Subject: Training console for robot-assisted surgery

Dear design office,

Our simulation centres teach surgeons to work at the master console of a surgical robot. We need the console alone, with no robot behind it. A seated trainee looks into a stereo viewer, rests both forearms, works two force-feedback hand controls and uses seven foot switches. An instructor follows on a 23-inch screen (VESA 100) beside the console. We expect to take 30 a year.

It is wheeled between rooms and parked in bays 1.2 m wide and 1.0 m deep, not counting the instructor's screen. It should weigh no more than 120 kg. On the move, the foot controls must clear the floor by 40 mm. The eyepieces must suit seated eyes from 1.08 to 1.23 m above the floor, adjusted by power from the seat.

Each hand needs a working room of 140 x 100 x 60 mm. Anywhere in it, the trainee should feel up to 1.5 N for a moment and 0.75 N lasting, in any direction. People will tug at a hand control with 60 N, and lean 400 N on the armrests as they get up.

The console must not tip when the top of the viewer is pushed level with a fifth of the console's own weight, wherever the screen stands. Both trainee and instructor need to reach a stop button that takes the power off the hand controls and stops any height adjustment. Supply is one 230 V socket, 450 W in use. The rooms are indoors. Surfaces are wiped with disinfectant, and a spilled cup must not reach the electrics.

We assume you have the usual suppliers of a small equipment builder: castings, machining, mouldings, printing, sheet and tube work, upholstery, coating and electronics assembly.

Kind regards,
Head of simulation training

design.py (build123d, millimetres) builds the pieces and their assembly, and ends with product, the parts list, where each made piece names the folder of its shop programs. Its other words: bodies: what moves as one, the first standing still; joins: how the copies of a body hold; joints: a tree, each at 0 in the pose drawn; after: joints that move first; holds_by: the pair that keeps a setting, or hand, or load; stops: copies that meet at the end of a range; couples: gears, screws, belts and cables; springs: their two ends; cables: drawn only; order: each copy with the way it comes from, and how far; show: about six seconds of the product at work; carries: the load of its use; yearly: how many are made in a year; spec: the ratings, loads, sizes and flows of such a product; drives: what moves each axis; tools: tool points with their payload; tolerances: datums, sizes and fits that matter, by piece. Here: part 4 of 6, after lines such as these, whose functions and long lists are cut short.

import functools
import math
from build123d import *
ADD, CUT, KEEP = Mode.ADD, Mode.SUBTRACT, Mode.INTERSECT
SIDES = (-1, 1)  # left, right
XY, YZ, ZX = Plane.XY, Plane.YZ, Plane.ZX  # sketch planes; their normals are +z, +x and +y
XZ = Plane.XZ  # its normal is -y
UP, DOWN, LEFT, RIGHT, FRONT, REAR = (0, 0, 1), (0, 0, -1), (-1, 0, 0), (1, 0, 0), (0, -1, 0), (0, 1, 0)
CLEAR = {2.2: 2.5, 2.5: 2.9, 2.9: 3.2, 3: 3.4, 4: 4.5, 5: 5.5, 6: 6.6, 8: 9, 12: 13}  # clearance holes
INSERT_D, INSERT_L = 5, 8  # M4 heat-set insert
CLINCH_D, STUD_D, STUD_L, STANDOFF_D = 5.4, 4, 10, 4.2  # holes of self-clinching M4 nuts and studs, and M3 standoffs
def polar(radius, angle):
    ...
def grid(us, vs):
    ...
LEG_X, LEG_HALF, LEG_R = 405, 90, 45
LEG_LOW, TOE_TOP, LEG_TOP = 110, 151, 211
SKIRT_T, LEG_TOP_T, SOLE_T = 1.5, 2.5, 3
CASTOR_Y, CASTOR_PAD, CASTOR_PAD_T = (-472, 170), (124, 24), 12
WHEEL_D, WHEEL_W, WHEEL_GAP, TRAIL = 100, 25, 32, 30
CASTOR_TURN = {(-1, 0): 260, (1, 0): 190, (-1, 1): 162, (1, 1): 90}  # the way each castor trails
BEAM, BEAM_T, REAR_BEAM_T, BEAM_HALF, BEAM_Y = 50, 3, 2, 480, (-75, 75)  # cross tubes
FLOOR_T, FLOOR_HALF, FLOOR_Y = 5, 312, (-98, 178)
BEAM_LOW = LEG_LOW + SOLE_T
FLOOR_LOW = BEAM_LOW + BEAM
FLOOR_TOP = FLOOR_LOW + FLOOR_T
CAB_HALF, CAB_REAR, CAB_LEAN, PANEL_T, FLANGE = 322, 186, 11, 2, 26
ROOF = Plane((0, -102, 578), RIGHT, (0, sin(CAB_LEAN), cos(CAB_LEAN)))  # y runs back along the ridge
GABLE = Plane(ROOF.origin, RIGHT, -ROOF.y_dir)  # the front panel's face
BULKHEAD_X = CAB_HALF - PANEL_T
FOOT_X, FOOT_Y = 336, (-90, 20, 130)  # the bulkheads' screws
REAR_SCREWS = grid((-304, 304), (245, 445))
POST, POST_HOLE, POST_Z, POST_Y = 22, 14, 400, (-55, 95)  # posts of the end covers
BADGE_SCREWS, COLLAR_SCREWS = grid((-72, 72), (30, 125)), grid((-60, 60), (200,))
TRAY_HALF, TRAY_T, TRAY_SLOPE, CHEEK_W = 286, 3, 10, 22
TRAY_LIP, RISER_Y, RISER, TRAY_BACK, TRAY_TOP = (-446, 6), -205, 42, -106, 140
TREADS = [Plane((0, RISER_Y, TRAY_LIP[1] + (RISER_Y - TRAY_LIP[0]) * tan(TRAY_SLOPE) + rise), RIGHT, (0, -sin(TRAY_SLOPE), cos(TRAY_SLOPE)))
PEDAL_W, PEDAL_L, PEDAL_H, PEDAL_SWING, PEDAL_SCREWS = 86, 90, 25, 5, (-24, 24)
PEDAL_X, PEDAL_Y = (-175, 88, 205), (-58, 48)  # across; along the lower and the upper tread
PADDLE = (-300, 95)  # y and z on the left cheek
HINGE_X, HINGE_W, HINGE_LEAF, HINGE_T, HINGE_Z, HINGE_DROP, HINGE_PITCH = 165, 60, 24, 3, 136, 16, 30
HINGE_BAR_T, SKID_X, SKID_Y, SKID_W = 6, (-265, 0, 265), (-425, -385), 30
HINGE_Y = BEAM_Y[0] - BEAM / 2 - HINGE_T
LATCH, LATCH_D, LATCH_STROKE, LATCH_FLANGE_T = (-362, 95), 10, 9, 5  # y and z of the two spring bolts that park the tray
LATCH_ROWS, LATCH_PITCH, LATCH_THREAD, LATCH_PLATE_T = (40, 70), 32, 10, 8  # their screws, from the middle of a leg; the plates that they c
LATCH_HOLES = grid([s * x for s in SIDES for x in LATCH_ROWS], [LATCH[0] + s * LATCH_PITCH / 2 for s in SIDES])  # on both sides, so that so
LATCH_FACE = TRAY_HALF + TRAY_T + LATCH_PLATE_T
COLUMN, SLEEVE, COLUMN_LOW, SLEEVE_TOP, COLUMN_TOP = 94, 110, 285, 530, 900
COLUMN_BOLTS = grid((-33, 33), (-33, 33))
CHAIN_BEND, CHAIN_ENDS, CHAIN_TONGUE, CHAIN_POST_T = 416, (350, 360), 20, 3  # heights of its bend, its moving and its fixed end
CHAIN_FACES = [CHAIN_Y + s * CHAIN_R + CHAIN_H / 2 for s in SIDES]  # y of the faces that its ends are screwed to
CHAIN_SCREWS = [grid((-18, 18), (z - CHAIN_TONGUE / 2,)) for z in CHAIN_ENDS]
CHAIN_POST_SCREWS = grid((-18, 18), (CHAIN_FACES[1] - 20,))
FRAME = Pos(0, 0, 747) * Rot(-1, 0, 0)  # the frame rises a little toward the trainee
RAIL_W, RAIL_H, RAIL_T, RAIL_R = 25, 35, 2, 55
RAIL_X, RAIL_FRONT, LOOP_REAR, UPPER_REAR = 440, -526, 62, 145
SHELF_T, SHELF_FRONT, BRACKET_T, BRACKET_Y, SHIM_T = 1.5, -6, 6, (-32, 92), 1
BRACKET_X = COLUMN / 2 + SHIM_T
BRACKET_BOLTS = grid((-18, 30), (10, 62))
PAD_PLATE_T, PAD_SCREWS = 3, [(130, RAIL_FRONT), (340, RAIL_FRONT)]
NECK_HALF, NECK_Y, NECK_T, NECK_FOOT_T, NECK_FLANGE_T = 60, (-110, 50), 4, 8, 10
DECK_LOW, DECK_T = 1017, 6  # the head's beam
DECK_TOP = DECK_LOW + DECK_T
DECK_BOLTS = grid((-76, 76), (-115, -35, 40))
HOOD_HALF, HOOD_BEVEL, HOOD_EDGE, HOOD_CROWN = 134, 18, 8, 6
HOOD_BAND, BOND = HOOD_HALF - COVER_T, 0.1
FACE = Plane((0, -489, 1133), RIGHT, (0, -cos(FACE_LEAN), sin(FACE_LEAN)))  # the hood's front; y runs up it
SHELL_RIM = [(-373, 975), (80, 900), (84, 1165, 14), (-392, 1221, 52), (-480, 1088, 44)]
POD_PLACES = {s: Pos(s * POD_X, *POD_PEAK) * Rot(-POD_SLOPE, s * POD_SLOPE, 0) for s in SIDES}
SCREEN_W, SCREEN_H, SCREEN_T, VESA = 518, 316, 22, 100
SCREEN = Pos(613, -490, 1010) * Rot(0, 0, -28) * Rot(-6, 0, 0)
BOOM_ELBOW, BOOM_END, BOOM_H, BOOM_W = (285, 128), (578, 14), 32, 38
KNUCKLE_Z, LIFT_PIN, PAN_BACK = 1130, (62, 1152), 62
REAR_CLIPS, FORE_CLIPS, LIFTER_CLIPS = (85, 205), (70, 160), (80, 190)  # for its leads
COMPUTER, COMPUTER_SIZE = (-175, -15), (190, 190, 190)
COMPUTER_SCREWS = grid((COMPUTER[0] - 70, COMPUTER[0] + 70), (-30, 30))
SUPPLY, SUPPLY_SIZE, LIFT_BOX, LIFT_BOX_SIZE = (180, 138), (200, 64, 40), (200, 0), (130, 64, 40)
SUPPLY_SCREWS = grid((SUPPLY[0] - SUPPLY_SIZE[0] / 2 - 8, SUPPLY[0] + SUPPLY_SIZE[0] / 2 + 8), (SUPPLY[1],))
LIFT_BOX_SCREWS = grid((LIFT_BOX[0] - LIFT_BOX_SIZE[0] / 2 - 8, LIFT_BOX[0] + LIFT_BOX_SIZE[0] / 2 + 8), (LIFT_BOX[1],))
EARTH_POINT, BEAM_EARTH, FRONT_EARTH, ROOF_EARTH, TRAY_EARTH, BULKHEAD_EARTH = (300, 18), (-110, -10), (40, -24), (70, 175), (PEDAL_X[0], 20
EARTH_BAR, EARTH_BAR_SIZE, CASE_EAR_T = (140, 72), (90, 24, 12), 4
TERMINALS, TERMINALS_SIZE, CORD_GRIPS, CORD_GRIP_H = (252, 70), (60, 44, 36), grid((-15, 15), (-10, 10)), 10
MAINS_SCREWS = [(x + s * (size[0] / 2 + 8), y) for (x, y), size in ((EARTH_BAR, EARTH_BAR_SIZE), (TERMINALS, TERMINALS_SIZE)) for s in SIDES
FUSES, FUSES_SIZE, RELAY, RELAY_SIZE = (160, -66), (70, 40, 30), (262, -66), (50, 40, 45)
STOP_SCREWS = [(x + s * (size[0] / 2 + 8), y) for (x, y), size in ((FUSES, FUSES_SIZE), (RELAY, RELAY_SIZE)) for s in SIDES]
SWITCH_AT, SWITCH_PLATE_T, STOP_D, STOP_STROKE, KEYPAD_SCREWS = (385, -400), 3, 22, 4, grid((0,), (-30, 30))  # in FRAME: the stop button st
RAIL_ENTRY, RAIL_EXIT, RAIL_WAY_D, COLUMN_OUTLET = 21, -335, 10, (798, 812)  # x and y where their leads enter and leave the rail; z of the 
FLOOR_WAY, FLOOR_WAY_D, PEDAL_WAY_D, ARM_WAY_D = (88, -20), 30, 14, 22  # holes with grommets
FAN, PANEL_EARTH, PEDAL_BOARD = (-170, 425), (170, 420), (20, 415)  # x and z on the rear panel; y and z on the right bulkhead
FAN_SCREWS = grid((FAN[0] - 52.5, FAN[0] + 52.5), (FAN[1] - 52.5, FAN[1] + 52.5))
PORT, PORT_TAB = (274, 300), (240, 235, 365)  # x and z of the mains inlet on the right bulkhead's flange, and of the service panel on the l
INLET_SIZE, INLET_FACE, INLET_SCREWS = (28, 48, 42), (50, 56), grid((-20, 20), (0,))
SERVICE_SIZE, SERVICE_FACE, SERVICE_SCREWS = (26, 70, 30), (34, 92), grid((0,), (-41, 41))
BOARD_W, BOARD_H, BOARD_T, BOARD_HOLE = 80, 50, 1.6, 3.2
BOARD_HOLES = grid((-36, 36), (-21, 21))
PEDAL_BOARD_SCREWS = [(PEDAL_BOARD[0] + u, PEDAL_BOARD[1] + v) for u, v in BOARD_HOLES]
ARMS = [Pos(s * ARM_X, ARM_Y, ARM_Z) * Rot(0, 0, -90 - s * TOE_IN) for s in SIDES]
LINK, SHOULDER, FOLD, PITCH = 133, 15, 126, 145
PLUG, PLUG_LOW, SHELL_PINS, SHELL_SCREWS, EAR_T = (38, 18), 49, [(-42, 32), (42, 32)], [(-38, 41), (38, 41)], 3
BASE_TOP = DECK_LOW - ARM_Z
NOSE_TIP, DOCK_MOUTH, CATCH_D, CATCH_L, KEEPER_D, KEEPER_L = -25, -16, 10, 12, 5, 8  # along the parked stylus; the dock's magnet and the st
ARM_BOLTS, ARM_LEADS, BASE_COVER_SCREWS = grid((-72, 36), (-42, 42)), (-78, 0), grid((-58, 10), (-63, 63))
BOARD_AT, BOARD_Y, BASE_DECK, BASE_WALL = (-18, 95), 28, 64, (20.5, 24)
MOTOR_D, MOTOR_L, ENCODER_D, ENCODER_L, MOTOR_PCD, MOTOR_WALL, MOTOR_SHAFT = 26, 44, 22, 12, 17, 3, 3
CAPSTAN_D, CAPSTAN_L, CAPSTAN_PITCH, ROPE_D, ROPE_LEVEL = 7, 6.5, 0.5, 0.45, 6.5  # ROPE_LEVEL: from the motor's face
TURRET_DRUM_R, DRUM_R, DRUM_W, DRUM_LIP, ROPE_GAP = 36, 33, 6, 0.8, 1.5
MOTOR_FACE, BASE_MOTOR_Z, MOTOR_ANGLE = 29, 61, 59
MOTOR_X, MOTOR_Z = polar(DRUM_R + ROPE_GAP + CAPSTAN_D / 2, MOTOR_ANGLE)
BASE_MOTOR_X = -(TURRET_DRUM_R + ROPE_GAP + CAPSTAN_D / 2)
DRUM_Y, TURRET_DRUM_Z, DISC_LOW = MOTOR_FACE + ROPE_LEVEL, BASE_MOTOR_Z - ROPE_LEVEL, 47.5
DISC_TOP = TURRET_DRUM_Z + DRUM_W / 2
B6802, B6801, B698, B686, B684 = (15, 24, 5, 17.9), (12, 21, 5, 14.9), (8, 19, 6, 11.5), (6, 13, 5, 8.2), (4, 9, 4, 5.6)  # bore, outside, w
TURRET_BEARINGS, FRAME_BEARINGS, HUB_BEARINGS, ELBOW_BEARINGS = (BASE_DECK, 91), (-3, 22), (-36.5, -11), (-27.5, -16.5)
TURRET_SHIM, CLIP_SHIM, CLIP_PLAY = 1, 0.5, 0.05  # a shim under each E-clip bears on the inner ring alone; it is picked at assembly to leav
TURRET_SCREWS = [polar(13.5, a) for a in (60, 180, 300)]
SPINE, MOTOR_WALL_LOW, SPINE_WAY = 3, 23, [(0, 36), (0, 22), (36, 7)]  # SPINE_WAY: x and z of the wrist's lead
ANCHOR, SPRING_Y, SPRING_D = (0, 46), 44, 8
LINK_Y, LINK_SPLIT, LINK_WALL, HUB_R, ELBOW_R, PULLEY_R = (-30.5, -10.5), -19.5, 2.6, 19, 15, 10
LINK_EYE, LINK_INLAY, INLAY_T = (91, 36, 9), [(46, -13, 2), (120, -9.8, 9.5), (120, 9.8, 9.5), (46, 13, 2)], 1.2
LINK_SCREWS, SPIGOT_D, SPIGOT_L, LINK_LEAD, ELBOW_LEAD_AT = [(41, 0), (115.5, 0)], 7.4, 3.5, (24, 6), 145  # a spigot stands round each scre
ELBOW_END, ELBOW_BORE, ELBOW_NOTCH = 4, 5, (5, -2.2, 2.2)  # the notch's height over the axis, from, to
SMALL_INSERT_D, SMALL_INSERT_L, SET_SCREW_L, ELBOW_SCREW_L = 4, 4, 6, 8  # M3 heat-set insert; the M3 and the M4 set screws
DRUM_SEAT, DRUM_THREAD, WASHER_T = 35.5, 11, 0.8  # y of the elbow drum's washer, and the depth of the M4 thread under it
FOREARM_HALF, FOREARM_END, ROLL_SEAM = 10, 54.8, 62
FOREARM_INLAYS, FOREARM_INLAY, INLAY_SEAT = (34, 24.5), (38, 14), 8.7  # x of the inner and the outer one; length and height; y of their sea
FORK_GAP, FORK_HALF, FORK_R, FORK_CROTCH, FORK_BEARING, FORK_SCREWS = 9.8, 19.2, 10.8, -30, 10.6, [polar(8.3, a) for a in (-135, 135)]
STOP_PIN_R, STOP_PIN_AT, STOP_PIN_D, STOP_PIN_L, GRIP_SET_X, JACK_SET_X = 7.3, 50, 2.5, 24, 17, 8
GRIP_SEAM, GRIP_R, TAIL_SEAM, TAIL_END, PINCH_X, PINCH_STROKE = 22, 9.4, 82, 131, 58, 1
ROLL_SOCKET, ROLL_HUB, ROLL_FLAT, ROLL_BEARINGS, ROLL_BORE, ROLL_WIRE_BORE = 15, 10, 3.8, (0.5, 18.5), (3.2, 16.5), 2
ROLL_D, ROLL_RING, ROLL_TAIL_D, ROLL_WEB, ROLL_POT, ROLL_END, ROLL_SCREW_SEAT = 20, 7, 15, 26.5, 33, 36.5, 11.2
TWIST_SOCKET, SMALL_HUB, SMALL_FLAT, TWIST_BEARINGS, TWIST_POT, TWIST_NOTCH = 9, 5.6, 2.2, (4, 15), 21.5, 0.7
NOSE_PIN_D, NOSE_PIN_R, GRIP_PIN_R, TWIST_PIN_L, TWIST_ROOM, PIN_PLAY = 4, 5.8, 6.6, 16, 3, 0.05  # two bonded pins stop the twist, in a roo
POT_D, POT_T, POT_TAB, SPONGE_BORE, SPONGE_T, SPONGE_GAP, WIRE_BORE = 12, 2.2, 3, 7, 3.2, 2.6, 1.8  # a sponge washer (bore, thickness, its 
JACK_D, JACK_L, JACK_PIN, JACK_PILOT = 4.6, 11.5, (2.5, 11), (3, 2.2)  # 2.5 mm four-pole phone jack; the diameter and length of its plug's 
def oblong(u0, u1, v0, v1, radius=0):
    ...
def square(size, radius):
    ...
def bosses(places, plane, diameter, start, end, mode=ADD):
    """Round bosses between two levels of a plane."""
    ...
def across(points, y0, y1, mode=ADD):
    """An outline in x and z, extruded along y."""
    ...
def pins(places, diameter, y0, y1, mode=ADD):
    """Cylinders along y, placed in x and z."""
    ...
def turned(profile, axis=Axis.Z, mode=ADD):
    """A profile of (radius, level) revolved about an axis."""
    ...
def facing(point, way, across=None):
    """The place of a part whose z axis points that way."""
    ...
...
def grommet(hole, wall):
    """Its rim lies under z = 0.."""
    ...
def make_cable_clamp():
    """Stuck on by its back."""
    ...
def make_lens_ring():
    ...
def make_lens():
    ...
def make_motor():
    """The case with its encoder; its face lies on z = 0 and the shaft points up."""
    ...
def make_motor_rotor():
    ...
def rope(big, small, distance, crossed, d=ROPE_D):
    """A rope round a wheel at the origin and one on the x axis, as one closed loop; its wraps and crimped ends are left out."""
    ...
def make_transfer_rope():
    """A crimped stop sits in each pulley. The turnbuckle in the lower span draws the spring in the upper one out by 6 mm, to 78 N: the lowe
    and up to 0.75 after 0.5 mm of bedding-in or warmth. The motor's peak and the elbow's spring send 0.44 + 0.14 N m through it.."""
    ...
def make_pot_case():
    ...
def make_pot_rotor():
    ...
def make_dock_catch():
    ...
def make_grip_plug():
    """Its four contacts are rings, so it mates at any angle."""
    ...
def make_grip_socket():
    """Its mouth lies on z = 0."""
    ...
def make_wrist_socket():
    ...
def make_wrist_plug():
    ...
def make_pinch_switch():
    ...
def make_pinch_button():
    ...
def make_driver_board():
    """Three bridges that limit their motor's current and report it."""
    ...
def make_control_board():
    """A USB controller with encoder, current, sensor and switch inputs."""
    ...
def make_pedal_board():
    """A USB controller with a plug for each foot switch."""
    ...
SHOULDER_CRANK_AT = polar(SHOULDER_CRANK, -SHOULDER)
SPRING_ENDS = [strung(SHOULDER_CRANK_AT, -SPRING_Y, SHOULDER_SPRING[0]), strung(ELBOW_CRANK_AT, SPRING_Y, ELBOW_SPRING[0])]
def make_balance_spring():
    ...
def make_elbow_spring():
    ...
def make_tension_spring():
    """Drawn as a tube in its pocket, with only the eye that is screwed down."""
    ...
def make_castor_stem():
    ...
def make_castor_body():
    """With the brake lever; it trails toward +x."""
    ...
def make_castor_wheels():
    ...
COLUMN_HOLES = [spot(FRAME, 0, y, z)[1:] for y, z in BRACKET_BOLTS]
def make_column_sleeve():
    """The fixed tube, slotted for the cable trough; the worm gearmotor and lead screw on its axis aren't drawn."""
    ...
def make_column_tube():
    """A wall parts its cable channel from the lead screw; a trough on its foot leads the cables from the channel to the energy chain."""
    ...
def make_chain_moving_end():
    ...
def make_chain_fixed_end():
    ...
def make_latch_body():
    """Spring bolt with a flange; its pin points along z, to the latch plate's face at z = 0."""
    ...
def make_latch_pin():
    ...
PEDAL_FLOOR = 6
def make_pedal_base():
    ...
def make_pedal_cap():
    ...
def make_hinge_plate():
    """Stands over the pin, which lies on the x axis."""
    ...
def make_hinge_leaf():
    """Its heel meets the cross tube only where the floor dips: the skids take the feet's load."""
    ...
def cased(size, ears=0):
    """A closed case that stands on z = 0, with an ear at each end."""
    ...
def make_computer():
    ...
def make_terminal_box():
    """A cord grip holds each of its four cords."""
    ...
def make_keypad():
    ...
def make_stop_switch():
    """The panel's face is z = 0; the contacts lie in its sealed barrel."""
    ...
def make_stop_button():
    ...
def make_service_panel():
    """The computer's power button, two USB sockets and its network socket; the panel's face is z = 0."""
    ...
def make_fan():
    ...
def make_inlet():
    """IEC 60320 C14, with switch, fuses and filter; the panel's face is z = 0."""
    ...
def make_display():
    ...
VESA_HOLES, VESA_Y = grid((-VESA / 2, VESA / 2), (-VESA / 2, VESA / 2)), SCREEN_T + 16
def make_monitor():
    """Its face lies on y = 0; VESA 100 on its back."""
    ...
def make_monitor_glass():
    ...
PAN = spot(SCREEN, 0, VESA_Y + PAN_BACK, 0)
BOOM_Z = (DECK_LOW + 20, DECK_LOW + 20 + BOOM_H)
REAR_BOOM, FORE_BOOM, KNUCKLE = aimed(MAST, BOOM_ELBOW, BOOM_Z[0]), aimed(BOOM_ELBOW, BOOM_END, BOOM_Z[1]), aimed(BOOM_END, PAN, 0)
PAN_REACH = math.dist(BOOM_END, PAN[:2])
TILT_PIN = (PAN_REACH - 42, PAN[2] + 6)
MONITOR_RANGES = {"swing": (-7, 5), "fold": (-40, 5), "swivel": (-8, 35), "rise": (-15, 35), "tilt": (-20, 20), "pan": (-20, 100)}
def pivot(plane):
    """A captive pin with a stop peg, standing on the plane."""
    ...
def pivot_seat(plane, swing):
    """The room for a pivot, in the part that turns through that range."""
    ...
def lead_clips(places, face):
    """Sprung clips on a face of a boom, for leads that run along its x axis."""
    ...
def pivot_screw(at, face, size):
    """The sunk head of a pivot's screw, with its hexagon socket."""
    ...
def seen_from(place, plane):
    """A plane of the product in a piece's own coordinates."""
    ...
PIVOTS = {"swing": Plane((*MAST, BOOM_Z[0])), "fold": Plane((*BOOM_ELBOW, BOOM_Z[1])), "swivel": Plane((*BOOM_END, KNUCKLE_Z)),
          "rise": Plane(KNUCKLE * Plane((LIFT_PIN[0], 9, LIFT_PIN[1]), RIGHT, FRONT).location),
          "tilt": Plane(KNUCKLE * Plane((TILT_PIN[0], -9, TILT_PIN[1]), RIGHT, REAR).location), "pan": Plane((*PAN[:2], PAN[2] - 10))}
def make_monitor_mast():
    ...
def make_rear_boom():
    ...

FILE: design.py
def make_fore_boom():
    """Turns up at its end, with a guard beside the knuckle."""
    length, top, half = math.dist(BOOM_ELBOW, BOOM_END), KNUCKLE_Z - BOOM_Z[1], BOOM_W / 2
    with BuildPart() as boom:
        across([(-half, 0), (length + half, 0, 26), (length + half, top), (length - half - 3, top), (length - half - 3, BOOM_H + 6, 5), (length - 140, BOOM_H), (-half, BOOM_H)], -half, half)
        chamfer(boom.faces().filter_by(Axis.Y).edges(), 3)
        across(oblong(length - 38, length - 25, BOOM_H, top + 62, 2), 4 - half, half - 4)
        pivot_seat(seen_from(FORE_BOOM, PIVOTS["fold"]), MONITOR_RANGES["fold"])
        pivot(seen_from(FORE_BOOM, PIVOTS["swivel"]))
        lead_clips(FORE_CLIPS, Plane((0, half, BOOM_H / 2), RIGHT, REAR))
    return boom.part


def make_knuckle():
    x, z = LIFT_PIN
    with BuildPart() as knuckle:
        turned([(0, KNUCKLE_Z), (20, KNUCKLE_Z), (20, KNUCKLE_Z + 26), (23, KNUCKLE_Z + 34), (23, KNUCKLE_Z + 70, 6), (0, KNUCKLE_Z + 70)])
        across([(0, KNUCKLE_Z + 4), (x + 20, KNUCKLE_Z + 2, 18), (x + 20, z + 20, 14), (40, KNUCKLE_Z + 70, 20), (0, KNUCKLE_Z + 68)], 9, 18)
        across([(0, z + 26), (58, z + 32, 6), (44, KNUCKLE_Z + 70, 10), (0, KNUCKLE_Z + 68)], -18, 9)
        pivot_screw((30, KNUCKLE_Z + 56), -18, 12)
        pivot_seat(seen_from(KNUCKLE, PIVOTS["swivel"]), MONITOR_RANGES["swivel"])
        pivot(seen_from(KNUCKLE, PIVOTS["rise"]))
    return knuckle.part


SPRING_LINK = KNUCKLE * Pos(LIFT_PIN[0], 0, LIFT_PIN[1]) * Rot(0, math.degrees(math.atan2(LIFT_PIN[1] - TILT_PIN[1], TILT_PIN[0] - LIFT_PIN[0])), 0)


def make_spring_link():
    length = math.dist(LIFT_PIN, TILT_PIN)
    with BuildPart() as link:
        across([(-22, -22, 20), (length + 20, -20, 18), (length + 20, 20, 18), (60, 40, 60), (-22, 22, 20)], -24, -9)
        across([(-22, -22, 20), (length - 60, -20), (length - 60, 24), (60, 40, 60), (-22, 22, 20)], -9, 9)
        across([(36, -22), (length - 60, -20), (length - 60, 24), (60, 40)], 9, 20)
        across(oblong(70, 120, 28, 45), -10, 8, CUT)
        pivot_screw((0, 0), -24, 16)
        pivot_seat(seen_from(SPRING_LINK, PIVOTS["rise"]), MONITOR_RANGES["rise"])
        pivot(seen_from(SPRING_LINK, PIVOTS["tilt"]))
        lead_clips(LIFTER_CLIPS, Plane((0, 20, 0), RIGHT, REAR))
    return link.part


def make_monitor_wrist():
    x, z = TILT_PIN
    with BuildPart() as wrist:
        pins([TILT_PIN], 36, -9, 13)
        across([(x, z - 17), (x + 10, PAN[2] - 26), (PAN_REACH, PAN[2] - 26), (PAN_REACH, PAN[2] - 10), (x, PAN[2] - 10)], -9, 13)
        bosses([(PAN_REACH, 0)], XY, 34, PAN[2] - 26, PAN[2] - 10)
        pivot_seat(seen_from(KNUCKLE, PIVOTS["tilt"]), MONITOR_RANGES["tilt"])
        pivot(seen_from(KNUCKLE, PIVOTS["pan"]))
    return wrist.part


def make_vesa_head():
    pan = seen_from(SCREEN, PIVOTS["pan"])
    with BuildPart() as head:
        across(square(VESA + 16, 8), VESA_Y, VESA_Y + 4)
        across(oblong(-14, 14, -5, 11), VESA_Y + 4, VESA_Y + PAN_BACK - 8)
        bosses([(0, 0)], pan, 36, 0, 24)
        pivot_seat(pan, MONITOR_RANGES["pan"])
        pins(VESA_HOLES, CLEAR[4], VESA_Y, VESA_Y + 4, CUT)
    return head.part


# ---------------------------------------------------------------- places
def seats(places, plane, level, way=1):
    """Places on a level of a plane, their z axes along its normal or against it."""
    return [facing(plane.from_local_coords((u, v, level)), plane.z_dir * way, plane.x_dir) for u, v in places]


def flanks(places, half):
    """Places on two faces that look left and right."""
    return [place for s in SIDES for place in seats(places, YZ, s * half, s)]


def each(frames, places):
    return [frame * place for frame in frames for place in places]


def along(plane, *levels):
    return [plane.offset(level).location for level in levels]


CASTORS = [Pos(s * LEG_X, CASTOR_Y[k], 0) * Rot(0, 0, turn) for (s, k), turn in CASTOR_TURN.items()]
AXLE = Pos(TRAIL, 0, WHEEL_D / 2)
HINGES = [Pos(s * HINGE_X, HINGE_Y, HINGE_Z) for s in SIDES]
PEDALS = [*(tread.location * Pos(x, y, 0) for tread, y in zip(TREADS, PEDAL_Y) for x in PEDAL_X), facing((-TRAY_HALF, *PADDLE), RIGHT, DOWN)]
PEDAL_COLOURS = {"Grey": (0, 3, 6), "Blue": (1, 2), "Yellow": (4, 5)}
POSTS = flanks(grid(POST_Y, (POST_Z,)), BULKHEAD_X)
LUGS = [Pos(s * x, y, DECK_TOP) * Rot(0, 0, s * turn) for s in SIDES for x, y, turn in SHELL_LUGS + POD_LUGS] + [Pos(x, y, DECK_TOP) for x, y in HOOD_LUGS]
HEAD_COVER_SCREWS = [spot(lug, 0, 0, 0)[:2] for lug in LUGS]
REAR_FACE = Plane((0, CAB_REAR, 0), RIGHT, FRONT)  # its normal points into the cabinet
EARTH_SCREWS = [facing((*EARTH_POINT, FLOOR_TOP), UP, REAR), facing((*BEAM_EARTH, DECK_TOP), UP, RIGHT)]  # on the chassis and on the head's beam
STUDS = [facing(REAR_FACE.from_local_coords(PANEL_EARTH), FRONT, DOWN), facing(GABLE.from_local_coords(FRONT_EARTH), -GABLE.z_dir, -GABLE.y_dir),
         *seats([ROOF_EARTH], ROOF, 0, -1), *seats([TRAY_EARTH], TREADS[1], 0, -1), facing((BULKHEAD_X, *BULKHEAD_EARTH), LEFT, DOWN)]  # in the rear, front and roof panels, the tray and the right bulkhead; the coat is masked round them
EARTHS = EARTH_SCREWS + [stud * Pos(0, 0, wall) for stud, wall in zip(STUDS, (PANEL_T, PANEL_T, PANEL_T, TRAY_T, PANEL_T))]
CLAMPS = [facing((0, CHAIN_FACES[1], 315), FRONT, RIGHT), facing((0, NECK_Y[1] - NECK_T, NECK_TOP - 32), FRONT, RIGHT), *seats([(0, 60)], TREADS[1], -TRAY_T, -1)]
LEG_NUTS = seats(grid((-FOOT_X, FOOT_X), FOOT_Y), XY, LEG_TOP - LEG_TOP_T, -1)
PANEL_NUTS = [place for s in SIDES for place in seats(SIDE_SCREWS, YZ, s * (BULKHEAD_X - PANEL_T), -s) + seats([p for p in REAR_SCREWS if s * p[0] > 0], REAR_FACE, 2 * PANEL_T)]
SERVICE_PLACE, INLET_PLACE = (facing((s * PORT[0], CAB_REAR - PANEL_T, PORT[1]), REAR, LEFT) for s in SIDES)
PORT_SCREWS = [port * Pos(*at, 0) for port, screws in ((SERVICE_PLACE, SERVICE_SCREWS), (INLET_PLACE, INLET_SCREWS)) for at in screws]
LATCHES = [facing((s * LATCH_FACE, *LATCH), (-s, 0, 0), UP) for s in SIDES]
KEYPAD_PLACE, STOP_PLACE = SWITCH_PLATES = [FRAME * Pos(s * SWITCH_AT[0], SWITCH_AT[1], 0) * Rot(0, 0, 90 - 90 * s) for s in SIDES]
RAIL_WAYS = [FRAME * place for s in SIDES for place in (facing((s * RAIL_ENTRY, LOOP_REAR, RAIL_H), DOWN), facing((s * (RAIL_X - RAIL_W / 2), RAIL_EXIT, RAIL_H / 2), (s, 0, 0)))]
PEDAL_BOARD_PLACE = facing((BULKHEAD_X - 8, *PEDAL_BOARD), LEFT, FRONT)
FAN_PLACE, = seats([FAN], REAR_FACE, PANEL_T)

LINKS = [arm * Rot(0, SHOULDER, 0) for arm in ARMS]
FOREARMS = [link * Pos(LINK, 0, 0) * Rot(0, -FOLD, 0) for link in LINKS]
WRISTS = [forearm * Pos(LINK, 0, 0) for forearm in FOREARMS]
STYLI = [arm * PARKED for arm in ARMS]
ROLLS, TWISTS = each(FOREARMS, [FOREARM_JOINT.location]), each(STYLI, [GRIP_JOINT.location])
MOTORS = [facing((BASE_MOTOR_X, 0, BASE_MOTOR_Z), DOWN, RIGHT), *(facing((s * MOTOR_X, s * MOTOR_FACE, MOTOR_Z), (0, s, 0), (s * MOTOR_X, 0, MOTOR_Z)) for s in SIDES)]
ARM_MOTORS = each(ARMS, MOTORS)
DRUM_FACES = [frame * face.location for arm, link in zip(ARMS, LINKS) for frame, face in ((arm, TURRET_DRUM_FACE), (link, SHOULDER_DRUM_FACE), (arm, ELBOW_DRUM_FACE))]
BOARDS = {s: facing((BOARD_AT[0], s * BOARD_Y, BOARD_AT[1]), (0, s, 0), (-s, 0, 0)) for s in SIDES}
OUTWARD = [facing((0, 0, 0), (0, s, 0), UP) for s in SIDES]  # along the y axis, to either side
SHOULDER_SEATS = each(ARMS, along(ZX, *HUB_BEARINGS, *FRAME_BEARINGS))
ELBOW_SEATS = each(FOREARMS, along(ZX, *ELBOW_BEARINGS))
ROLL_SEATS, TWIST_SEATS = each(ROLLS, along(XY, *ROLL_BEARINGS)), each(TWISTS, along(XY, *TWIST_BEARINGS))
PITCH_SEATS = each(each(WRISTS, OUTWARD), along(XY, FORK_BEARING))
SPRINGS = [facing(start, end - start, (end - start).cross(Vector(REAR))) for start, end in SPRING_ENDS]
HOOKS = [facing((x, s * SPRING_Y, z), (0, s, 0)) for s, crank in zip(SIDES, (SHOULDER_CRANK_AT, ELBOW_CRANK_AT)) for x, z in (ANCHOR, crank)]
SET_SCREWS = each(STYLI, [Pos(GRIP_SET_X, 0, SMALL_FLAT - TWIST_NOTCH + SET_SCREW_L), facing((JACK_SET_X, 0, -JACK_D / 2 - SET_SCREW_L), DOWN)])
FORK_CAPS = [facing((0, s * FORK_HALF, 0), (0, s, 0), RIGHT) for s in SIDES]
CAPSTAN_R, MOTOR_R = CAPSTAN_D / 2, math.hypot(MOTOR_X, MOTOR_Z)

if __name__ == "__main__":
    insert, standoff = ring(4, INSERT_D, -INSERT_L, 0), ring(3, STANDOFF_D, 0, 8)
    assembly = Compound(children=[
        Pos(-LEG_X, 0, 0) * make_left_leg_top(),  # Left leg top-1
        Pos(LEG_X, 0, 0) * make_right_leg_top(),  # Right leg top-1
        Pos(-LEG_X, 0, 0) * make_left_leg_skirt(),  # Left leg skirt-1
        Pos(LEG_X, 0, 0) * make_right_leg_skirt(),  # Right leg skirt-1
        *[Pos(s * LEG_X, 0, 0) * make_leg_sole() for s in SIDES],  # Leg sole
        *[Pos(s * LEG_X, CASTOR_Y[0], BEAM_LOW) * make_toe_block() for s in SIDES],  # Toe block
        *[Pos(s * LEG_X, CASTOR_Y[1], BEAM_LOW) * make_castor_pad() for s in SIDES],  # Castor pad
        Pos(0, BEAM_Y[0], BEAM_LOW) * make_front_cross_tube(),  # Front cross tube-1
        Pos(0, BEAM_Y[0] - BEAM / 2 + BEAM_T, 0) * make_hinge_bar(),  # Hinge bar-1
        Pos(0, BEAM_Y[1], BEAM_LOW) * make_rear_cross_tube(),  # Rear cross tube-1
        Pos() * make_floor_plate(),  # Floor plate-1
        Pos(*FLOOR_WAY, FLOOR_LOW) * grommet(FLOOR_WAY_D, FLOOR_T),  # Floor grommet-1
        *[place * make_clinch_nut() for place in LEG_NUTS],  # Leg nut
        *[castor * make_castor_stem() for castor in CASTORS],  # Castor stem
        *[castor * make_castor_body() for castor in CASTORS],  # Castor body
        *[castor * AXLE * make_castor_wheels() for castor in CASTORS],  # Castor wheels

        *[hinge * make_hinge_plate() for hinge in HINGES],  # Hinge plate
        *[hinge * make_hinge_leaf() for hinge in HINGES],  # Hinge leaf
        *[place * button_screw(5, 12) for place in seats(HINGE_BOLTS, XZ, -HINGE_Y)],  # Hinge bolt, thread lock
        *[place * button_screw(4, 8) for place in seats(HINGE_SCREWS, XZ, -HINGE_Y, -1)],  # Hinge screw, thread lock
        *[place * make_clinch_nut() for place in seats(HINGE_SCREWS, XZ, TRAY_T - TRAY_BACK)],  # Tray nut
        Pos() * make_pedal_tray(),  # Pedal tray-1
        Pos() * make_left_cheek(),  # Left cheek-1
        Pos() * make_right_cheek(),  # Right cheek-1
        *[Pos(x, 0, 0) * make_tray_skid() for x in SKID_X],  # Tray skid
        *[Pos(x, 0, 0) * make_latch_plate() for x in (-LATCH_FACE, LATCH_FACE - LATCH_PLATE_T)],  # Latch plate
        *[latch * make_latch_body() for latch in LATCHES],  # Latch body
        *[latch * make_latch_pin() for latch in LATCHES],  # Latch pin
        *[place * button_screw(5, 16) for s in SIDES for place in seats([(s * LEG_X + x, y) for x, y in LATCH_HOLES if s * x < 0], XY, LEG_LOW - LATCH_FLANGE_T, -1)],  # Latch screw, thread lock
        *[pedal * Pos(0, PEDAL_LEAD, -TRAY_T) * grommet(PEDAL_WAY_D, TRAY_T) for pedal in PEDALS],  # Pedal grommet
        *[PEDALS[k] * make_pedal_base() for k in PEDAL_COLOURS["Grey"]],  # Grey pedal base
        *[PEDALS[k] * make_pedal_base() for k in PEDAL_COLOURS["Blue"]],  # Blue pedal base
        *[PEDALS[k] * make_pedal_base() for k in PEDAL_COLOURS["Yellow"]],  # Yellow pedal base
        *[PEDALS[k] * make_pedal_cap() for k in PEDAL_COLOURS["Grey"]],  # Grey pedal
        *[PEDALS[k] * make_pedal_cap() for k in PEDAL_COLOURS["Blue"]],  # Blue pedal
        *[PEDALS[k] * make_pedal_cap() for k in PEDAL_COLOURS["Yellow"]],  # Yellow pedal
        *[place * button_screw(4, 8) for place in each(PEDALS, seats(grid(PEDAL_SCREWS, (0,)), XY, -TRAY_T, -1))],  # Pedal screw, locking patch

        Pos(*COMPUTER, FLOOR_TOP) * make_computer(),  # Computer-1
        *[place * button_screw(4, 12) for place in seats(COMPUTER_SCREWS, XY, FLOOR_LOW, -1)],  # Computer screw
        Pos(*SUPPLY, FLOOR_TOP) * cased(SUPPLY_SIZE, 8),  # Power supply-1
        Pos(*LIFT_BOX, FLOOR_TOP) * cased(LIFT_BOX_SIZE, 8),  # Lift controller-1
        Pos(*EARTH_BAR, FLOOR_TOP) * cased(EARTH_BAR_SIZE, 8),  # Earth bar-1
        Pos(*TERMINALS, FLOOR_TOP) * make_terminal_box(),  # Mains terminal box-1
        Pos(*FUSES, FLOOR_TOP) * cased(FUSES_SIZE, 8),  # Fuse block-1
        Pos(*RELAY, FLOOR_TOP) * cased(RELAY_SIZE, 8),  # Stop relay-1
        *[place * button_screw(4, 8) for place in seats(SUPPLY_SCREWS + LIFT_BOX_SCREWS + MAINS_SCREWS + STOP_SCREWS, XY, FLOOR_TOP + CASE_EAR_T)],  # Supply screw
        *[place * ring(4.3, 8, 0, LOCK_WASHER_T) for place in EARTHS],  # Earth lock washer
        *[place * Pos(0, 0, LOCK_WASHER_T) * make_earth_lug() for place in EARTHS],  # Earth lug
        *[place * Pos(0, 0, LOCK_WASHER_T + LUG_T) * button_screw(4, 8) for place in EARTH_SCREWS],  # Earth screw
        *[place * make_stud() for place in STUDS],  # Earth stud
        *[place * Pos(0, 0, LOCK_WASHER_T + LUG_T) * nut(4, 7, 5) for place in EARTHS[len(EARTH_SCREWS):]],  # Earth nut
        *[place * make_cable_clamp() for place in CLAMPS],  # Cable clamp
        Pos() * make_left_bulkhead(),  # Left bulkhead-1
        Pos() * make_right_bulkhead(),  # Right bulkhead-1
        *[place * make_clinch_nut() for place in PANEL_NUTS],  # Panel nut
        *[place * button_screw(4, 8) for place in seats(grid((-FOOT_X, FOOT_X), FOOT_Y), XY, LEG_TOP + PANEL_T)],  # Bulkhead screw
        Pos() * make_front_panel(),  # Front panel-1
        Pos() * make_roof_panel(),  # Roof panel-1
        *[place * button_screw(4, 8) for place in flanks(SIDE_SCREWS, CAB_HALF)],  # Panel screw
        ON_ROOF * make_badge(),  # Badge-1
        ON_ROOF * make_column_collar(),  # Column collar-1
        *[place * tapping_screw(2.9, 9.5) for place in seats(BADGE_SCREWS + COLLAR_SCREWS, ROOF, -PANEL_T, -1)],  # Badge screw

        Pos() * make_left_end_cover(),  # Left end cover-1
        Pos() * make_right_end_cover(),  # Right end cover-1
        *[Pos(s * BULKHEAD_X, y, POST_Z) * Rot(0, 0, 90 - 90 * s) * make_cover_post() for s in SIDES for y in POST_Y],  # Cover post
        *[post * Rot(180, 0, 0) * insert for post in POSTS],  # Post insert
        *[post * Pos(0, 0, -PANEL_T) * Rot(180, 0, 0) * button_screw(4, 10) for post in POSTS],  # Post screw
        Pos() * make_rear_panel(),  # Rear panel-1
        *[place * button_screw(4, 8) for place in seats(REAR_SCREWS, REAR_FACE, 0, -1)],  # Rear panel screw
        FAN_PLACE * make_fan(),  # Fan-1
        *[place * button_screw(4, 10) for place in seats(FAN_SCREWS, REAR_FACE, 0, -1)],  # Fan screw
        INLET_PLACE * make_inlet(),  # Mains inlet-1
        SERVICE_PLACE * make_service_panel(),  # Service panel-1
        *[place * Pos(0, 0, 3) * button_screw(3, 10) for place in PORT_SCREWS],  # Inlet screw
        *[place * Pos(0, 0, -PANEL_T) * Rot(180, 0, 0) * nut(3, 5.5, 4) for place in PORT_SCREWS],  # Inlet nut
        *[place * standoff for place in seats(PEDAL_BOARD_SCREWS, YZ, BULKHEAD_X, -1)],  # Standoff
        PEDAL_BOARD_PLACE * make_pedal_board(),  # Pedal board-1
        *[PEDAL_BOARD_PLACE * Pos(*hole, BOARD_T) * button_screw(3, 6) for hole in BOARD_HOLES],  # Pedal board screw

        Pos() * make_column_sleeve(),  # Column sleeve-1
        Pos() * make_column_tube(),  # Column tube-1
        *[place * cap_screw(8, 20) for place in seats(COLUMN_BOLTS, XY, FLOOR_LOW, -1) + seats(COLUMN_BOLTS, XY, COLUMN_TOP + NECK_FOOT_T)],  # Column bolt, thread lock
        Pos() * make_chain_moving_end(),  # Chain moving end-1
        Pos() * make_chain_fixed_end(),  # Chain fixed end-1
        Pos() * make_chain_post(),  # Chain post-1
        *[place * button_screw(4, 8) for screws, face in zip(CHAIN_SCREWS, CHAIN_FACES) for place in seats(screws, XZ, -face - CHAIN_POST_T, -1)],  # Chain screw, thread lock
        *[place * button_screw(4, 8) for place in seats(CHAIN_POST_SCREWS, XY, FLOOR_TOP + CHAIN_POST_T)],  # Chain post screw
        FRAME * make_armrest_loop(),  # Armrest loop-1
        FRAME * make_upper_rail(),  # Upper rail-1
        FRAME * make_shelf(),  # Shelf-1
        *[FRAME * Pos(x, 0, 0) * make_column_bracket() for x in (-BRACKET_X - BRACKET_T, BRACKET_X)],  # Column bracket
        *[FRAME * Pos(x, 0, 0) * make_bracket_shim() for x in (-BRACKET_X, COLUMN / 2)],  # Bracket shim
        *[FRAME * place * button_screw(8, 16) for place in flanks(BRACKET_BOLTS, BRACKET_X + BRACKET_T)],  # Bracket bolt, thread lock
        *[FRAME * Pos(0, 0, RAIL_H + PAD_PLATE_T / 2) * Rot(0, 90 - 90 * s, 0) * make_pad_plate() for s in SIDES],  # Pad plate
        *[FRAME * place * make_clinch_nut() for place in seats(PAD_HOLES, XY, RAIL_H + PAD_PLATE_T)],  # Pad nut
        *[FRAME * place * button_screw(4, 8) for place in seats(PAD_HOLES, XY, RAIL_H - RAIL_T, -1)],  # Pad screw
        FRAME * make_left_arm_pad(),  # Left arm pad-1
        FRAME * make_right_arm_pad(),  # Right arm pad-1
        *[place * make_switch_plate() for place in SWITCH_PLATES],  # Switch plate
        *[place * grommet(RAIL_WAY_D, RAIL_T) for place in RAIL_WAYS],  # Rail grommet
        KEYPAD_PLACE * Rot(0, 0, 90) * make_keypad(),  # Lift keypad-1
        *[KEYPAD_PLACE * place * button_screw(4, 8) for place in seats(KEYPAD_SCREWS, XY, CASE_EAR_T)],  # Keypad screw
        STOP_PLACE * make_stop_switch(),  # Stop switch-1
        STOP_PLACE * make_stop_button(),  # Stop button-1
        STOP_PLACE * Pos(0, 0, -SWITCH_PLATE_T - 5) * nut(STOP_D, 27, 5),  # Stop switch nut-1

        Pos() * make_neck_foot(),  # Neck foot-1
        Pos() * make_neck_tube(),  # Neck tube-1
        Pos() * make_neck_flange(),  # Neck flange-1
        Pos() * make_head_beam(),  # Head beam-1
        *[arm * facing((*ARM_LEADS, BASE_TOP + DECK_T), DOWN) * grommet(ARM_WAY_D, DECK_T) for arm in ARMS],  # Beam grommet
        *[place * cap_screw(6, 16) for place in seats(DECK_BOLTS, XY, DECK_TOP)],  # Beam bolt
        Pos() * make_left_head_shell(),  # Left head shell-1
        Pos() * make_right_head_shell(),  # Right head shell-1
        POD_PLACES[-1] * make_left_pod(),  # Left pod-1
        POD_PLACES[1] * make_right_pod(),  # Right pod-1
        *[lug * make_cover_block() for lug in LUGS],  # Cover block
        Pos() * make_hood(),  # Hood-1
        *[Pos(x, 0, 0) * make_hood_cheek() for x in (-HOOD_HALF, HOOD_BAND)],  # Hood cheek
        *[place * insert for place in seats(HEAD_COVER_SCREWS, XY, DECK_TOP, -1)],  # Head insert
        *[place * button_screw(4, 12) for place in seats(HEAD_COVER_SCREWS + LID_SCREWS, XY, DECK_LOW, -1)],  # Head cover screw
        Pos() * make_head_lid(),  # Head lid-1
        facing((GROMMET[0], SHELL_RIM[2][0], GROMMET[1]), FRONT) * grommet(GROMMET_D, LID_T),  # Grommet-1
        *[place * make_clinch_nut() for place in seats(LID_SCREWS, XY, DECK_TOP + LID_T)],  # Clinch nut
        Pos() * make_eyepiece_plate(),  # Eyepiece plate-1
        Pos() * make_forehead_pad(),  # Forehead pad-1
        *[place * make_lens() for place in seats(EYES, FACE, LENS_SEAT)],  # Lens
        *[place * make_lens_ring() for place in seats(EYES, FACE, LENS_SEAT - 0.8)],  # Lens ring
        Pos() * make_light_box(),  # Light box-1
        *[place * tapping_screw(2.9, 13) for place in seats(VIEWER_SCREWS, FACE, LIGHT_BOX_FACE - 3, -1)],  # Light box screw
        FACE.offset(DISPLAY_FACE).location * make_display(),  # Stereo display-1
        *[place * tapping_screw(2.9, 9.5) for place in seats(DISPLAY_SCREWS, FACE, DISPLAY_FACE - 2, -1)],  # Display screw

        Pos() * make_monitor_mast(),  # Monitor mast-1
        *[place * cap_screw(6, 16) for place in seats(MAST_BOLTS, XY, DECK_LOW + 6)],  # Mast bolt, thread lock
        REAR_BOOM * make_rear_boom(),  # Rear boom-1
        FORE_BOOM * make_fore_boom(),  # Fore boom-1
        KNUCKLE * make_knuckle(),  # Boom knuckle-1
        SPRING_LINK * make_spring_link(),  # Boom lifter-1
        KNUCKLE * make_monitor_wrist(),  # Boom tilter-1
        SCREEN * make_vesa_head(),  # VESA head-1
        SCREEN * make_monitor(),  # Monitor-1
        SCREEN * make_monitor_glass(),  # Monitor panel-1
        *[SCREEN * place * button_screw(4, 12) for place in seats(VESA_HOLES, XZ, -VESA_Y - 4, -1)],  # VESA screw

        *[arm * make_arm_base_frame() for arm in ARMS],  # Arm base frame
        *[place * insert for place in each(ARMS, seats(ARM_BOLTS, XY, BASE_TOP))],  # Arm insert
        *[place * cap_screw(4, 12) for place in each(ARMS, seats(ARM_BOLTS, XY, BASE_TOP + DECK_T))],  # Arm bolt
        *[arm * make_link_side_base_cover() for arm in ARMS],  # Link side base cover
        *[arm * make_drum_side_base_cover() for arm in ARMS],  # Drum side base cover
        *[stylus * make_dock_catch() for stylus in STYLI],  # Dock catch
        *[place * tapping_screw(2.9, 13) for place in each(ARMS, seats(BASE_COVER_SCREWS, XY, BASE_TOP - 3))],  # Base cover screw
        *[arm * BOARDS[1] * make_driver_board() for arm in ARMS],  # Driver board
        *[arm * BOARDS[-1] * make_control_board() for arm in ARMS],  # Control board
        *[place * tapping_screw(2.9, 9.5) for place in each(each(ARMS, BOARDS.values()), seats(BOARD_HOLES, XY, BOARD_T))],  # Board screw
        *[motor * make_motor() for motor in ARM_MOTORS],  # Motor
        *[motor * make_motor_rotor() for motor in ARM_MOTORS],  # Motor rotor
        *[motor * Pos(0, 0, ROPE_LEVEL - CAPSTAN_L / 2) * make_capstan() for motor in ARM_MOTORS],  # Capstan
        *[motor * Pos(0, s * MOTOR_PCD / 2, MOTOR_WALL) * cap_screw(2.5, 6) for motor in ARM_MOTORS for s in SIDES],  # Motor screw, thread lock
        *[place * outer_ring(B6802) for place in each(ARMS, along(XY, *TURRET_BEARINGS))],  # Turret bearing outer ring
        *[place * inner_ring(B6802) for place in each(ARMS, along(XY, *TURRET_BEARINGS))],  # Turret bearing inner ring
        *[arm * make_turret_spacer() for arm in ARMS],  # Turret spacer
        *[arm * Pos(0, 0, TURRET_BEARINGS[1] + B6802[2]) * ring(B6802[0] + 0.1, 18, 0, TURRET_SHIM) for arm in ARMS],  # Turret shim

        *[arm * make_turret_shaft() for arm in ARMS],  # Turret shaft
        *[arm * Pos(0, 0, TURRET_CLIP_Z) * e_clip(12, 23, 1.3) for arm in ARMS],  # Turret clip
        *[place * tapping_screw(2.9, 9.5) for place in each(ARMS, seats(TURRET_SCREWS, XY, DISC_TOP + 3))],  # Turret screw
        *[arm * make_turret_frame() for arm in ARMS],  # Turret frame
        *[arm * facing((0, 0, TURRET_DRUM_Z), UP, LEFT) * rope(TURRET_DRUM_R, CAPSTAN_R, -BASE_MOTOR_X, True) for arm in ARMS],  # Turret rope
        *[arm * facing((0, s * DRUM_Y, 0), FRONT, (s * MOTOR_X, 0, MOTOR_Z)) * rope(DRUM_R, CAPSTAN_R, MOTOR_R, True) for arm in ARMS for s in SIDES],  # Drum rope
        *[face * make_tension_spring() for face in DRUM_FACES],  # Rope tension spring
        *[place * tapping_screw(2.2, 4.5) for place in each(DRUM_FACES, seats([SPRING_EYE, ROPE_ANCHOR], XY, -ANCHOR_SEAT))],  # Rope anchor screw
        *[place * outer_ring(B698) for place in SHOULDER_SEATS],  # Shoulder bearing outer ring
        *[place * inner_ring(B698) for place in SHOULDER_SEATS],  # Shoulder bearing inner ring
        *[arm * FLAT_DOWN.location * make_transfer_shaft() for arm in ARMS],  # Transfer shaft
        *[arm * OUTWARD[1] * make_hub_spacer() for arm in ARMS],  # Hub spacer
        *[arm * OUTWARD[1] * make_bearing_spacer() for arm in ARMS],  # Bearing spacer
        *[arm * make_elbow_drum() for arm in ARMS],  # Elbow drum
        *[arm * OUTWARD[1] * Pos(0, 0, DRUM_SEAT) * ring(4.3, 9, 0, WASHER_T) for arm in ARMS],  # Drum washer
        *[arm * OUTWARD[1] * Pos(0, 0, DRUM_SEAT + WASHER_T) * button_screw(4, 10) for arm in ARMS],  # Drum screw, thread lock
        *[place * make_hook_pin() for place in each(ARMS, HOOKS)],  # Hook pin
        *[arm * SPRINGS[0] * make_balance_spring() for arm in ARMS],  # Balance spring
        *[arm * SPRINGS[1] * make_elbow_spring() for arm in ARMS],  # Elbow spring
        *[arm * make_link_side_ball_shell() for arm in ARMS],  # Link side ball shell
        *[arm * make_drum_side_ball_shell() for arm in ARMS],  # Drum side ball shell
        *[place * tapping_screw(2.9, 16) for place in each(ARMS, seats(SHELL_SCREWS, XZ, -SPINE - EAR_T, -1))],  # Shell screw
        *[arm * Rot(0, 0, 90 - 90 * s) * make_ball_plug() for arm in ARMS for s in SIDES],  # Ball plug
        *[link * make_link_outer_half() for link in LINKS],  # Link outer half
        *[link * make_link_inner_half() for link in LINKS],  # Link inner half
        *[link * Pos(0, y, 0) * make_link_inlay() for link in LINKS for y in (LINK_Y[0] + INLAY_T / 2, LINK_Y[1] - INLAY_T / 2)],  # Link inlay
        *[link * make_slot_shroud() for link in LINKS],  # Slot shroud
        *[place * tapping_screw(2.2, 16) for place in each(LINKS, seats(LINK_SCREWS[:1], XZ, -LINK_SCREW_SEATS[0], -1))],  # Shroud screw
        *[place * tapping_screw(2.2, 13) for place in each(LINKS, seats(LINK_SCREWS[1:], XZ, -LINK_SCREW_SEATS[1], -1))],  # Link screw
        *[link * XZ.offset(-LINK_SPLIT).location * make_transfer_rope() for link in LINKS],  # Transfer rope
        *[place * outer_ring(B6801) for place in ELBOW_SEATS],  # Elbow bearing outer ring
        *[place * inner_ring(B6801) for place in ELBOW_SEATS],  # Elbow bearing inner ring
        *[forearm * OUTWARD[1] * make_elbow_shaft() for forearm in FOREARMS],  # Elbow shaft
        *[forearm * make_forearm() for forearm in FOREARMS],  # Forearm
        *[forearm * Pos(0, 0, ELBOW_R - 0.5) * insert for forearm in FOREARMS],  # Forearm insert
        *[forearm * Pos(0, 0, ELBOW_NOTCH[0] + ELBOW_SCREW_L) * set_screw(4, ELBOW_SCREW_L) for forearm in FOREARMS],  # Elbow set screw, thread lock
        *[forearm * Pos(x, s * (INLAY_SEAT + INLAY_T / 2), 0) * make_forearm_inlay() for forearm in FOREARMS for s, x in zip(SIDES, FOREARM_INLAYS)],  # Forearm inlay
        *[forearm * make_wrist_socket() for forearm in FOREARMS],  # Wrist socket
        *[forearm * make_wrist_plug() for forearm in FOREARMS],  # Wrist plug
        *[roll * make_roll_housing() for roll in ROLLS],  # Roll housing
        *[forearm * Pos(ROLL_SEAM - ROLL_SCREW, 0, ROLL_SCREW_SEAT) * countersunk_screw(4, 8) for forearm in FOREARMS],  # Wrist screw, thread lock
        *[roll * make_roll_shaft() for roll in ROLLS],  # Roll shaft
        *[place * outer_ring(B686) for place in ROLL_SEATS],  # Roll bearing outer ring
        *[place * inner_ring(B686) for place in ROLL_SEATS],  # Roll bearing inner ring
        *[roll * Pos(0, 0, ROLL_BEARINGS[1] + B686[2]) * ring(B686[0] + 0.1, 8, 0, CLIP_SHIM) for roll in ROLLS],  # Roll shim
        *[roll * Pos(0, 0, ROLL_CLIP) * e_clip(5, 11, 0.7) for roll in ROLLS],  # Roll clip
        *[roll * Pos(0, 0, ROLL_POT) * make_pot_case() for roll in ROLLS],  # Roll potentiometer
        *[roll * Pos(0, 0, ROLL_POT) * make_pot_rotor() for roll in ROLLS],  # Roll potentiometer rotor
        *[wrist * make_fork() for wrist in WRISTS],  # Fork
        *[place * make_wrist_axle() for place in each(STYLI, OUTWARD)],  # Wrist axle
        *[place * outer_ring(B684) for place in PITCH_SEATS],  # Pitch bearing outer ring
        *[place * inner_ring(B684) for place in PITCH_SEATS],  # Pitch bearing inner ring
        *[wrist * OUTWARD[1] * Pos(0, 0, FORK_POT) * make_pot_case() for wrist in WRISTS],  # Pitch potentiometer
        *[stylus * OUTWARD[1] * Pos(0, 0, FORK_POT) * make_pot_rotor() for stylus in STYLI],  # Pitch potentiometer rotor
        *[place * Pos(0, 0, POT_T) * ring(SPONGE_BORE, POT_D, 0, SPONGE_T) for roll, wrist in zip(ROLLS, WRISTS) for place in (roll * Pos(0, 0, ROLL_POT), wrist * OUTWARD[1] * Pos(0, 0, FORK_POT))],  # Sponge washer
        *[place * dowel(STOP_PIN_D, STOP_PIN_L) for place in each(STYLI, seats([polar(STOP_PIN_R, STOP_PIN_AT)], XZ, -STOP_PIN_L / 2))],  # Stop pin
        *[place * make_fork_cap() for place in each(WRISTS, FORK_CAPS)],  # Fork cap
        *[place * tapping_screw(2.2, 6.5) for place in each(each(WRISTS, FORK_CAPS), seats(FORK_SCREWS, XY, FORK_CAP_T))],  # Fork cap screw
        *[stylus * make_nose() for stylus in STYLI],  # Nose
        *[place * dowel(KEEPER_D, KEEPER_L) for place in each(STYLI, along(YZ, NOSE_TIP))],  # Keeper pin
        *[stylus * facing((*NOSE_PIN[::-1], 0), RIGHT) * dowel(NOSE_PIN_D, TWIST_PIN_L) for stylus in STYLI],  # Nose stop pin
        *[stylus * facing((*GRIP_PIN[::-1], 0), RIGHT) * dowel(STOP_PIN_D, TWIST_PIN_L) for stylus in STYLI],  # Grip stop pin
        *[place * ring(3, SMALL_INSERT_D, -SMALL_INSERT_L, 0) for place in SET_SCREWS],  # Hub insert
        *[place * set_screw(3, SET_SCREW_L) for place in SET_SCREWS],  # Set screw, thread lock
        *[twist * Pos(0, 0, -TWIST_SOCKET) * make_grip_socket() for twist in TWISTS],  # Grip socket
        *[twist * Pos(0, 0, -TWIST_SOCKET) * make_grip_plug() for twist in TWISTS],  # Grip plug
        *[twist * make_twist_shaft() for twist in TWISTS],  # Twist shaft
        *[place * outer_ring(B684) for place in TWIST_SEATS],  # Twist bearing outer ring
        *[place * inner_ring(B684) for place in TWIST_SEATS],  # Twist bearing inner ring
        *[twist * Pos(0, 0, TWIST_BEARINGS[1] + B684[2]) * ring(B684[0] + 0.1, 5.5, 0, CLIP_SHIM) for twist in TWISTS],  # Twist shim
        *[twist * Pos(0, 0, TWIST_CLIP) * e_clip(3.2, 7, 0.6) for twist in TWISTS],  # Twist clip
        *[twist * Pos(0, 0, TWIST_POT) * make_pot_case() for twist in TWISTS],  # Twist potentiometer
        *[twist * Pos(0, 0, TWIST_POT) * make_pot_rotor() for twist in TWISTS],  # Twist potentiometer rotor
        *[stylus * make_left_grip_half() for stylus in STYLI],  # Left grip half
        *[stylus * make_right_grip_half() for stylus in STYLI],  # Right grip half
        *[stylus * make_grip_tail() for stylus in STYLI],  # Grip tail
        *[stylus * Pos(PINCH_X, 0, 0) * make_pinch_switch() for stylus in STYLI],  # Pinch switch
        *[stylus * Pos(PINCH_X, 0, 0) * make_pinch_button() for stylus in STYLI],  # Pinch button
    ])


# ---------------------------------------------------------------- product: pieces
GREY, LIGHT_GREY, WHITE, BLACK = "#a2a3a5 paint", "#b6b7b9 paint", "#f1f1f1 paint", "#232325 paint"
WHITE_PLASTIC, BLUE, DARK, BLACK_PLASTIC = "#f1f1f1 plastic", "#7fa3d2 paint", "#3b3c3e paint", "#1d1d1f plastic"
STEEL, SHEET, PLATE, STAINLESS = "mild steel S235", "aluminium 5052-H32", "aluminium 6061-T6", "stainless steel 303"
ALLOY = "alloy steel 42CrMo4"


def made(material, finish, *names):
    return {name: {"folder": name.lower().replace(" ", "_"), "material": material, "finish": finish} for name in names}


def standard(size, *names):
    return {name: {"bought": size} for name in names}


def unit(title, material, finish, grams, **more):
    """The parts of one bought unit, with the mass of each."""
    return {name: {"bought": title, "material": material, "finish": finish, "grams": mass, **more.get(name.split()[-1].lower(), {})} for name, mass in grams.items()}


def tapped(d, pitch, places, plane, start, end, male=False):
    return [{"male": male, "d": d, "pitch": pitch, "from": tuple(plane.from_local_coords((*p, start))), "to": tuple(plane.from_local_coords((*p, end)))} for p in places]


FOOT_SWITCH, MONITOR_ARM = "foot switch with ribbed treadle, return spring and lead, 24 V 1 A", "monitor arm with gas spring, friction pivots, settable rotation stops and cable clips, 2 to 7 kg, VESA 100"
POT = "hollow-shaft potentiometer 10 k, 12 mm"

HINGE_BOLT, HINGE_SCREW, LATCH_SCREW, CHAIN_SCREW, COLUMN_BOLT, BRACKET_BOLT, MAST_BOLT, MOTOR_SCREW, DRUM_SCREW, SET_SCREW, ELBOW_SCREW, WRIST_SCREW = (f"{name}, thread lock" for name in (
    "Hinge bolt", "Hinge screw", "Latch screw", "Chain screw", "Column bolt", "Bracket bolt", "Mast bolt", "Motor screw", "Drum screw", "Set screw", "Elbow set screw", "Wrist screw"))
PEDAL_SCREW = "Pedal screw, locking patch"
PIECES = {
    **made(STEEL, GREY, "Left leg top", "Right leg top", "Left leg skirt", "Right leg skirt", "Leg sole", "Toe block", "Castor pad", "Front cross tube", "Rear cross tube", "Hinge bar", "Floor plate", "Chain post"),
    **made(SHEET, LIGHT_GREY, "Front panel", "Roof panel", "Rear panel"),
    **made(SHEET, GREY, "Pedal tray", "Left cheek", "Right cheek", "Latch plate", "Left bulkhead", "Right bulkhead"),
    **made("ABS", WHITE_PLASTIC, "Left end cover", "Right end cover", "Cover post", "Left head shell", "Right head shell", "Left pod", "Right pod", "Cover block"),
    **made("ABS", BLUE, "Hood", "Hood cheek"), **made("PA12", BLUE, "Badge"),
    **made(STEEL, WHITE, "Armrest loop", "Upper rail", "Shelf", "Column bracket", "Switch plate"), **made(STEEL, "zinc steel", "Bracket shim"),
    **made(SHEET, WHITE, "Head lid"),
    **made(SHEET, "aluminium", "Pad plate"),
    **made("foam", "#69696b plastic", "Left arm pad", "Right arm pad", "Forehead pad"),
    **made(PLATE, BLACK, "Neck foot", "Neck tube", "Neck flange", "Head beam"),
    **made("PA12", "#85868a paint", "Eyepiece plate", "Nose", "Left grip half", "Right grip half"),
    **made("PA12", BLACK_PLASTIC, "Light box", "Arm base frame", "Turret frame", "Elbow drum", "Slot shroud", "Ball plug", "Link inlay", "Forearm inlay", "Fork", "Fork cap", "Tray skid"),
    **made("PA12", DARK, "Link side base cover", "Drum side base cover"),
    **made("PA12", WHITE_PLASTIC, "Column collar", "Link side ball shell", "Drum side ball shell", "Link outer half", "Link inner half", "Forearm", "Grip tail"),
    **made(PLATE, "aluminium", "Turret shaft", "Turret spacer", "Hub spacer", "Bearing spacer", "Elbow shaft"), **made(PLATE, "black anodised aluminium", "Roll housing"),
    **made(STAINLESS, "stainless steel", "Capstan", "Wrist axle"),
    **made(ALLOY, "blackened steel", "Transfer shaft", "Roll shaft", "Twist shaft"),
    **made("FR4", "green plastic", "Driver board", "Control board", "Pedal board"),

    **unit("twin-wheel swivel castor 100 mm with total brake, M12 stem, 100 kg", "PA6", "#c9cacb plastic", {"Castor stem": 90, "Castor body": 230, "Castor wheels": 280},
           stem={"material": "steel", "finish": "zinc steel", "threads": tapped(12, 1.75, [(0, 0)], XY, LEG_LOW, LEG_LOW + 20, male=True)}),
    **unit("offset flap hinge 60 mm with stop heel", "steel", WHITE, {"Hinge plate": 36, "Hinge leaf": 34}),
    **unit("spring bolt 10 mm with four-hole flange, knob and rest position", "steel", "zinc steel", {"Latch body": 230, "Latch pin": 80}),
    **{name: part for colour, shade in zip(PEDAL_COLOURS, ("#58585a", "#164fb4", "#c3b824")) for name, part in unit(
        FOOT_SWITCH, "ABS", f"{shade} plastic", {f"{colour} pedal base": 110, f"{colour} pedal": 50}, base={"threads": tapped(4, 0.7, grid(PEDAL_SCREWS, (0,)), XY, 0, PEDAL_FLOOR)}).items()},
    **unit("graphics computer 230 V 300 W with its own supply and fans", "steel", BLACK, {"Computer": 4800},
           computer={"threads": tapped(4, 0.7, [(x - COMPUTER[0], y - COMPUTER[1]) for x, y in COMPUTER_SCREWS], XY, 0, 10)}),
    **unit("enclosed medical power supply 230 V to 24 V 8 A", "PC", BLACK_PLASTIC, {"Power supply": 780}),
    **unit("lifting column controller 230 V to 24 V 5 A with stop input and anti-collision sensor that stops and backs off", "PC", "#8b8c8e plastic", {"Lift controller": 520}),
    **unit("hold-to-run up and down keypad 5 V", "ABS", BLACK_PLASTIC, {"Lift keypad": 25}),
    **unit("latching stop button 22 mm, twist to release, two break contacts 24 V 3 A", "PA6", "#e3c21b plastic", {"Stop switch": 30, "Stop button": 10},
           switch={"threads": tapped(STOP_D, 1, [(0, 0)], XY, 0, -12, male=True)}, button={"finish": "#c0281e plastic"}),
    **unit("ring nut M22 x 1", "PA6", BLACK_PLASTIC, {"Stop switch nut": 2}, nut={"threads": tapped(STOP_D, 1, [(0, 0)], XY, 0, 5)}),
    **unit("two-channel stop relay 24 V with three forcibly guided contacts of 8 A", "PC", "#e3c21b plastic", {"Stop relay": 130}),
    **unit("blade fuse block 32 V with common return, six ways: 2 x 4 A, 2 A, 3 x 1 A", "PBT", BLACK_PLASTIC, {"Fuse block": 70}),
    **unit("service panel with power button, two USB sockets and a network socket", "ABS", BLACK_PLASTIC, {"Service panel": 45}),
    **{name: {"bought": "energy chain 48 x 12 inside, R38, with end brackets and tie combs", "material": "PA6", "finish": BLACK_PLASTIC, "grams": 45, "threads": tapped(4, 0.7, screws, XZ, -face, 5 - face)}
       for name, screws, face in zip(("Chain moving end", "Chain fixed end"), CHAIN_SCREWS, CHAIN_FACES)},
    **unit("fan 120 mm 24 V 3 W", "PBT", BLACK_PLASTIC, {"Fan": 160}, fan={"threads": tapped(4, 0.7, grid((-52.5, 52.5), (-52.5, 52.5)), XY, 0, 25)}),
    **unit("IEC 60320 C14 inlet 250 V 6 A with two-pole switch, fuses and filter", "PA6", BLACK_PLASTIC, {"Mains inlet": 95}),
    **unit("lifting column actuator 24 V 2000 N 400 Nm 200 mm with worm gearmotor, Hall encoder, self-locking lead screw, limit switches and cable channel with an outlet", "aluminium", "#e4e5e6 paint", {"Column sleeve": 4300, "Column tube": 4200},
           sleeve={"threads": tapped(8, 1.25, COLUMN_BOLTS, XY, FLOOR_TOP, FLOOR_TOP + 16)},
           tube={"threads": [*tapped(8, 1.25, COLUMN_BOLTS, XY, COLUMN_TOP - 16, COLUMN_TOP), *(t for s in SIDES for t in tapped(8, 1.25, COLUMN_HOLES, YZ, s * COLUMN / 2, s * (COLUMN / 2 - 10)))]}),
    **unit("eyepiece lens 38 mm, f 100", "glass", "#17181c glass", {"Lens": 13}),
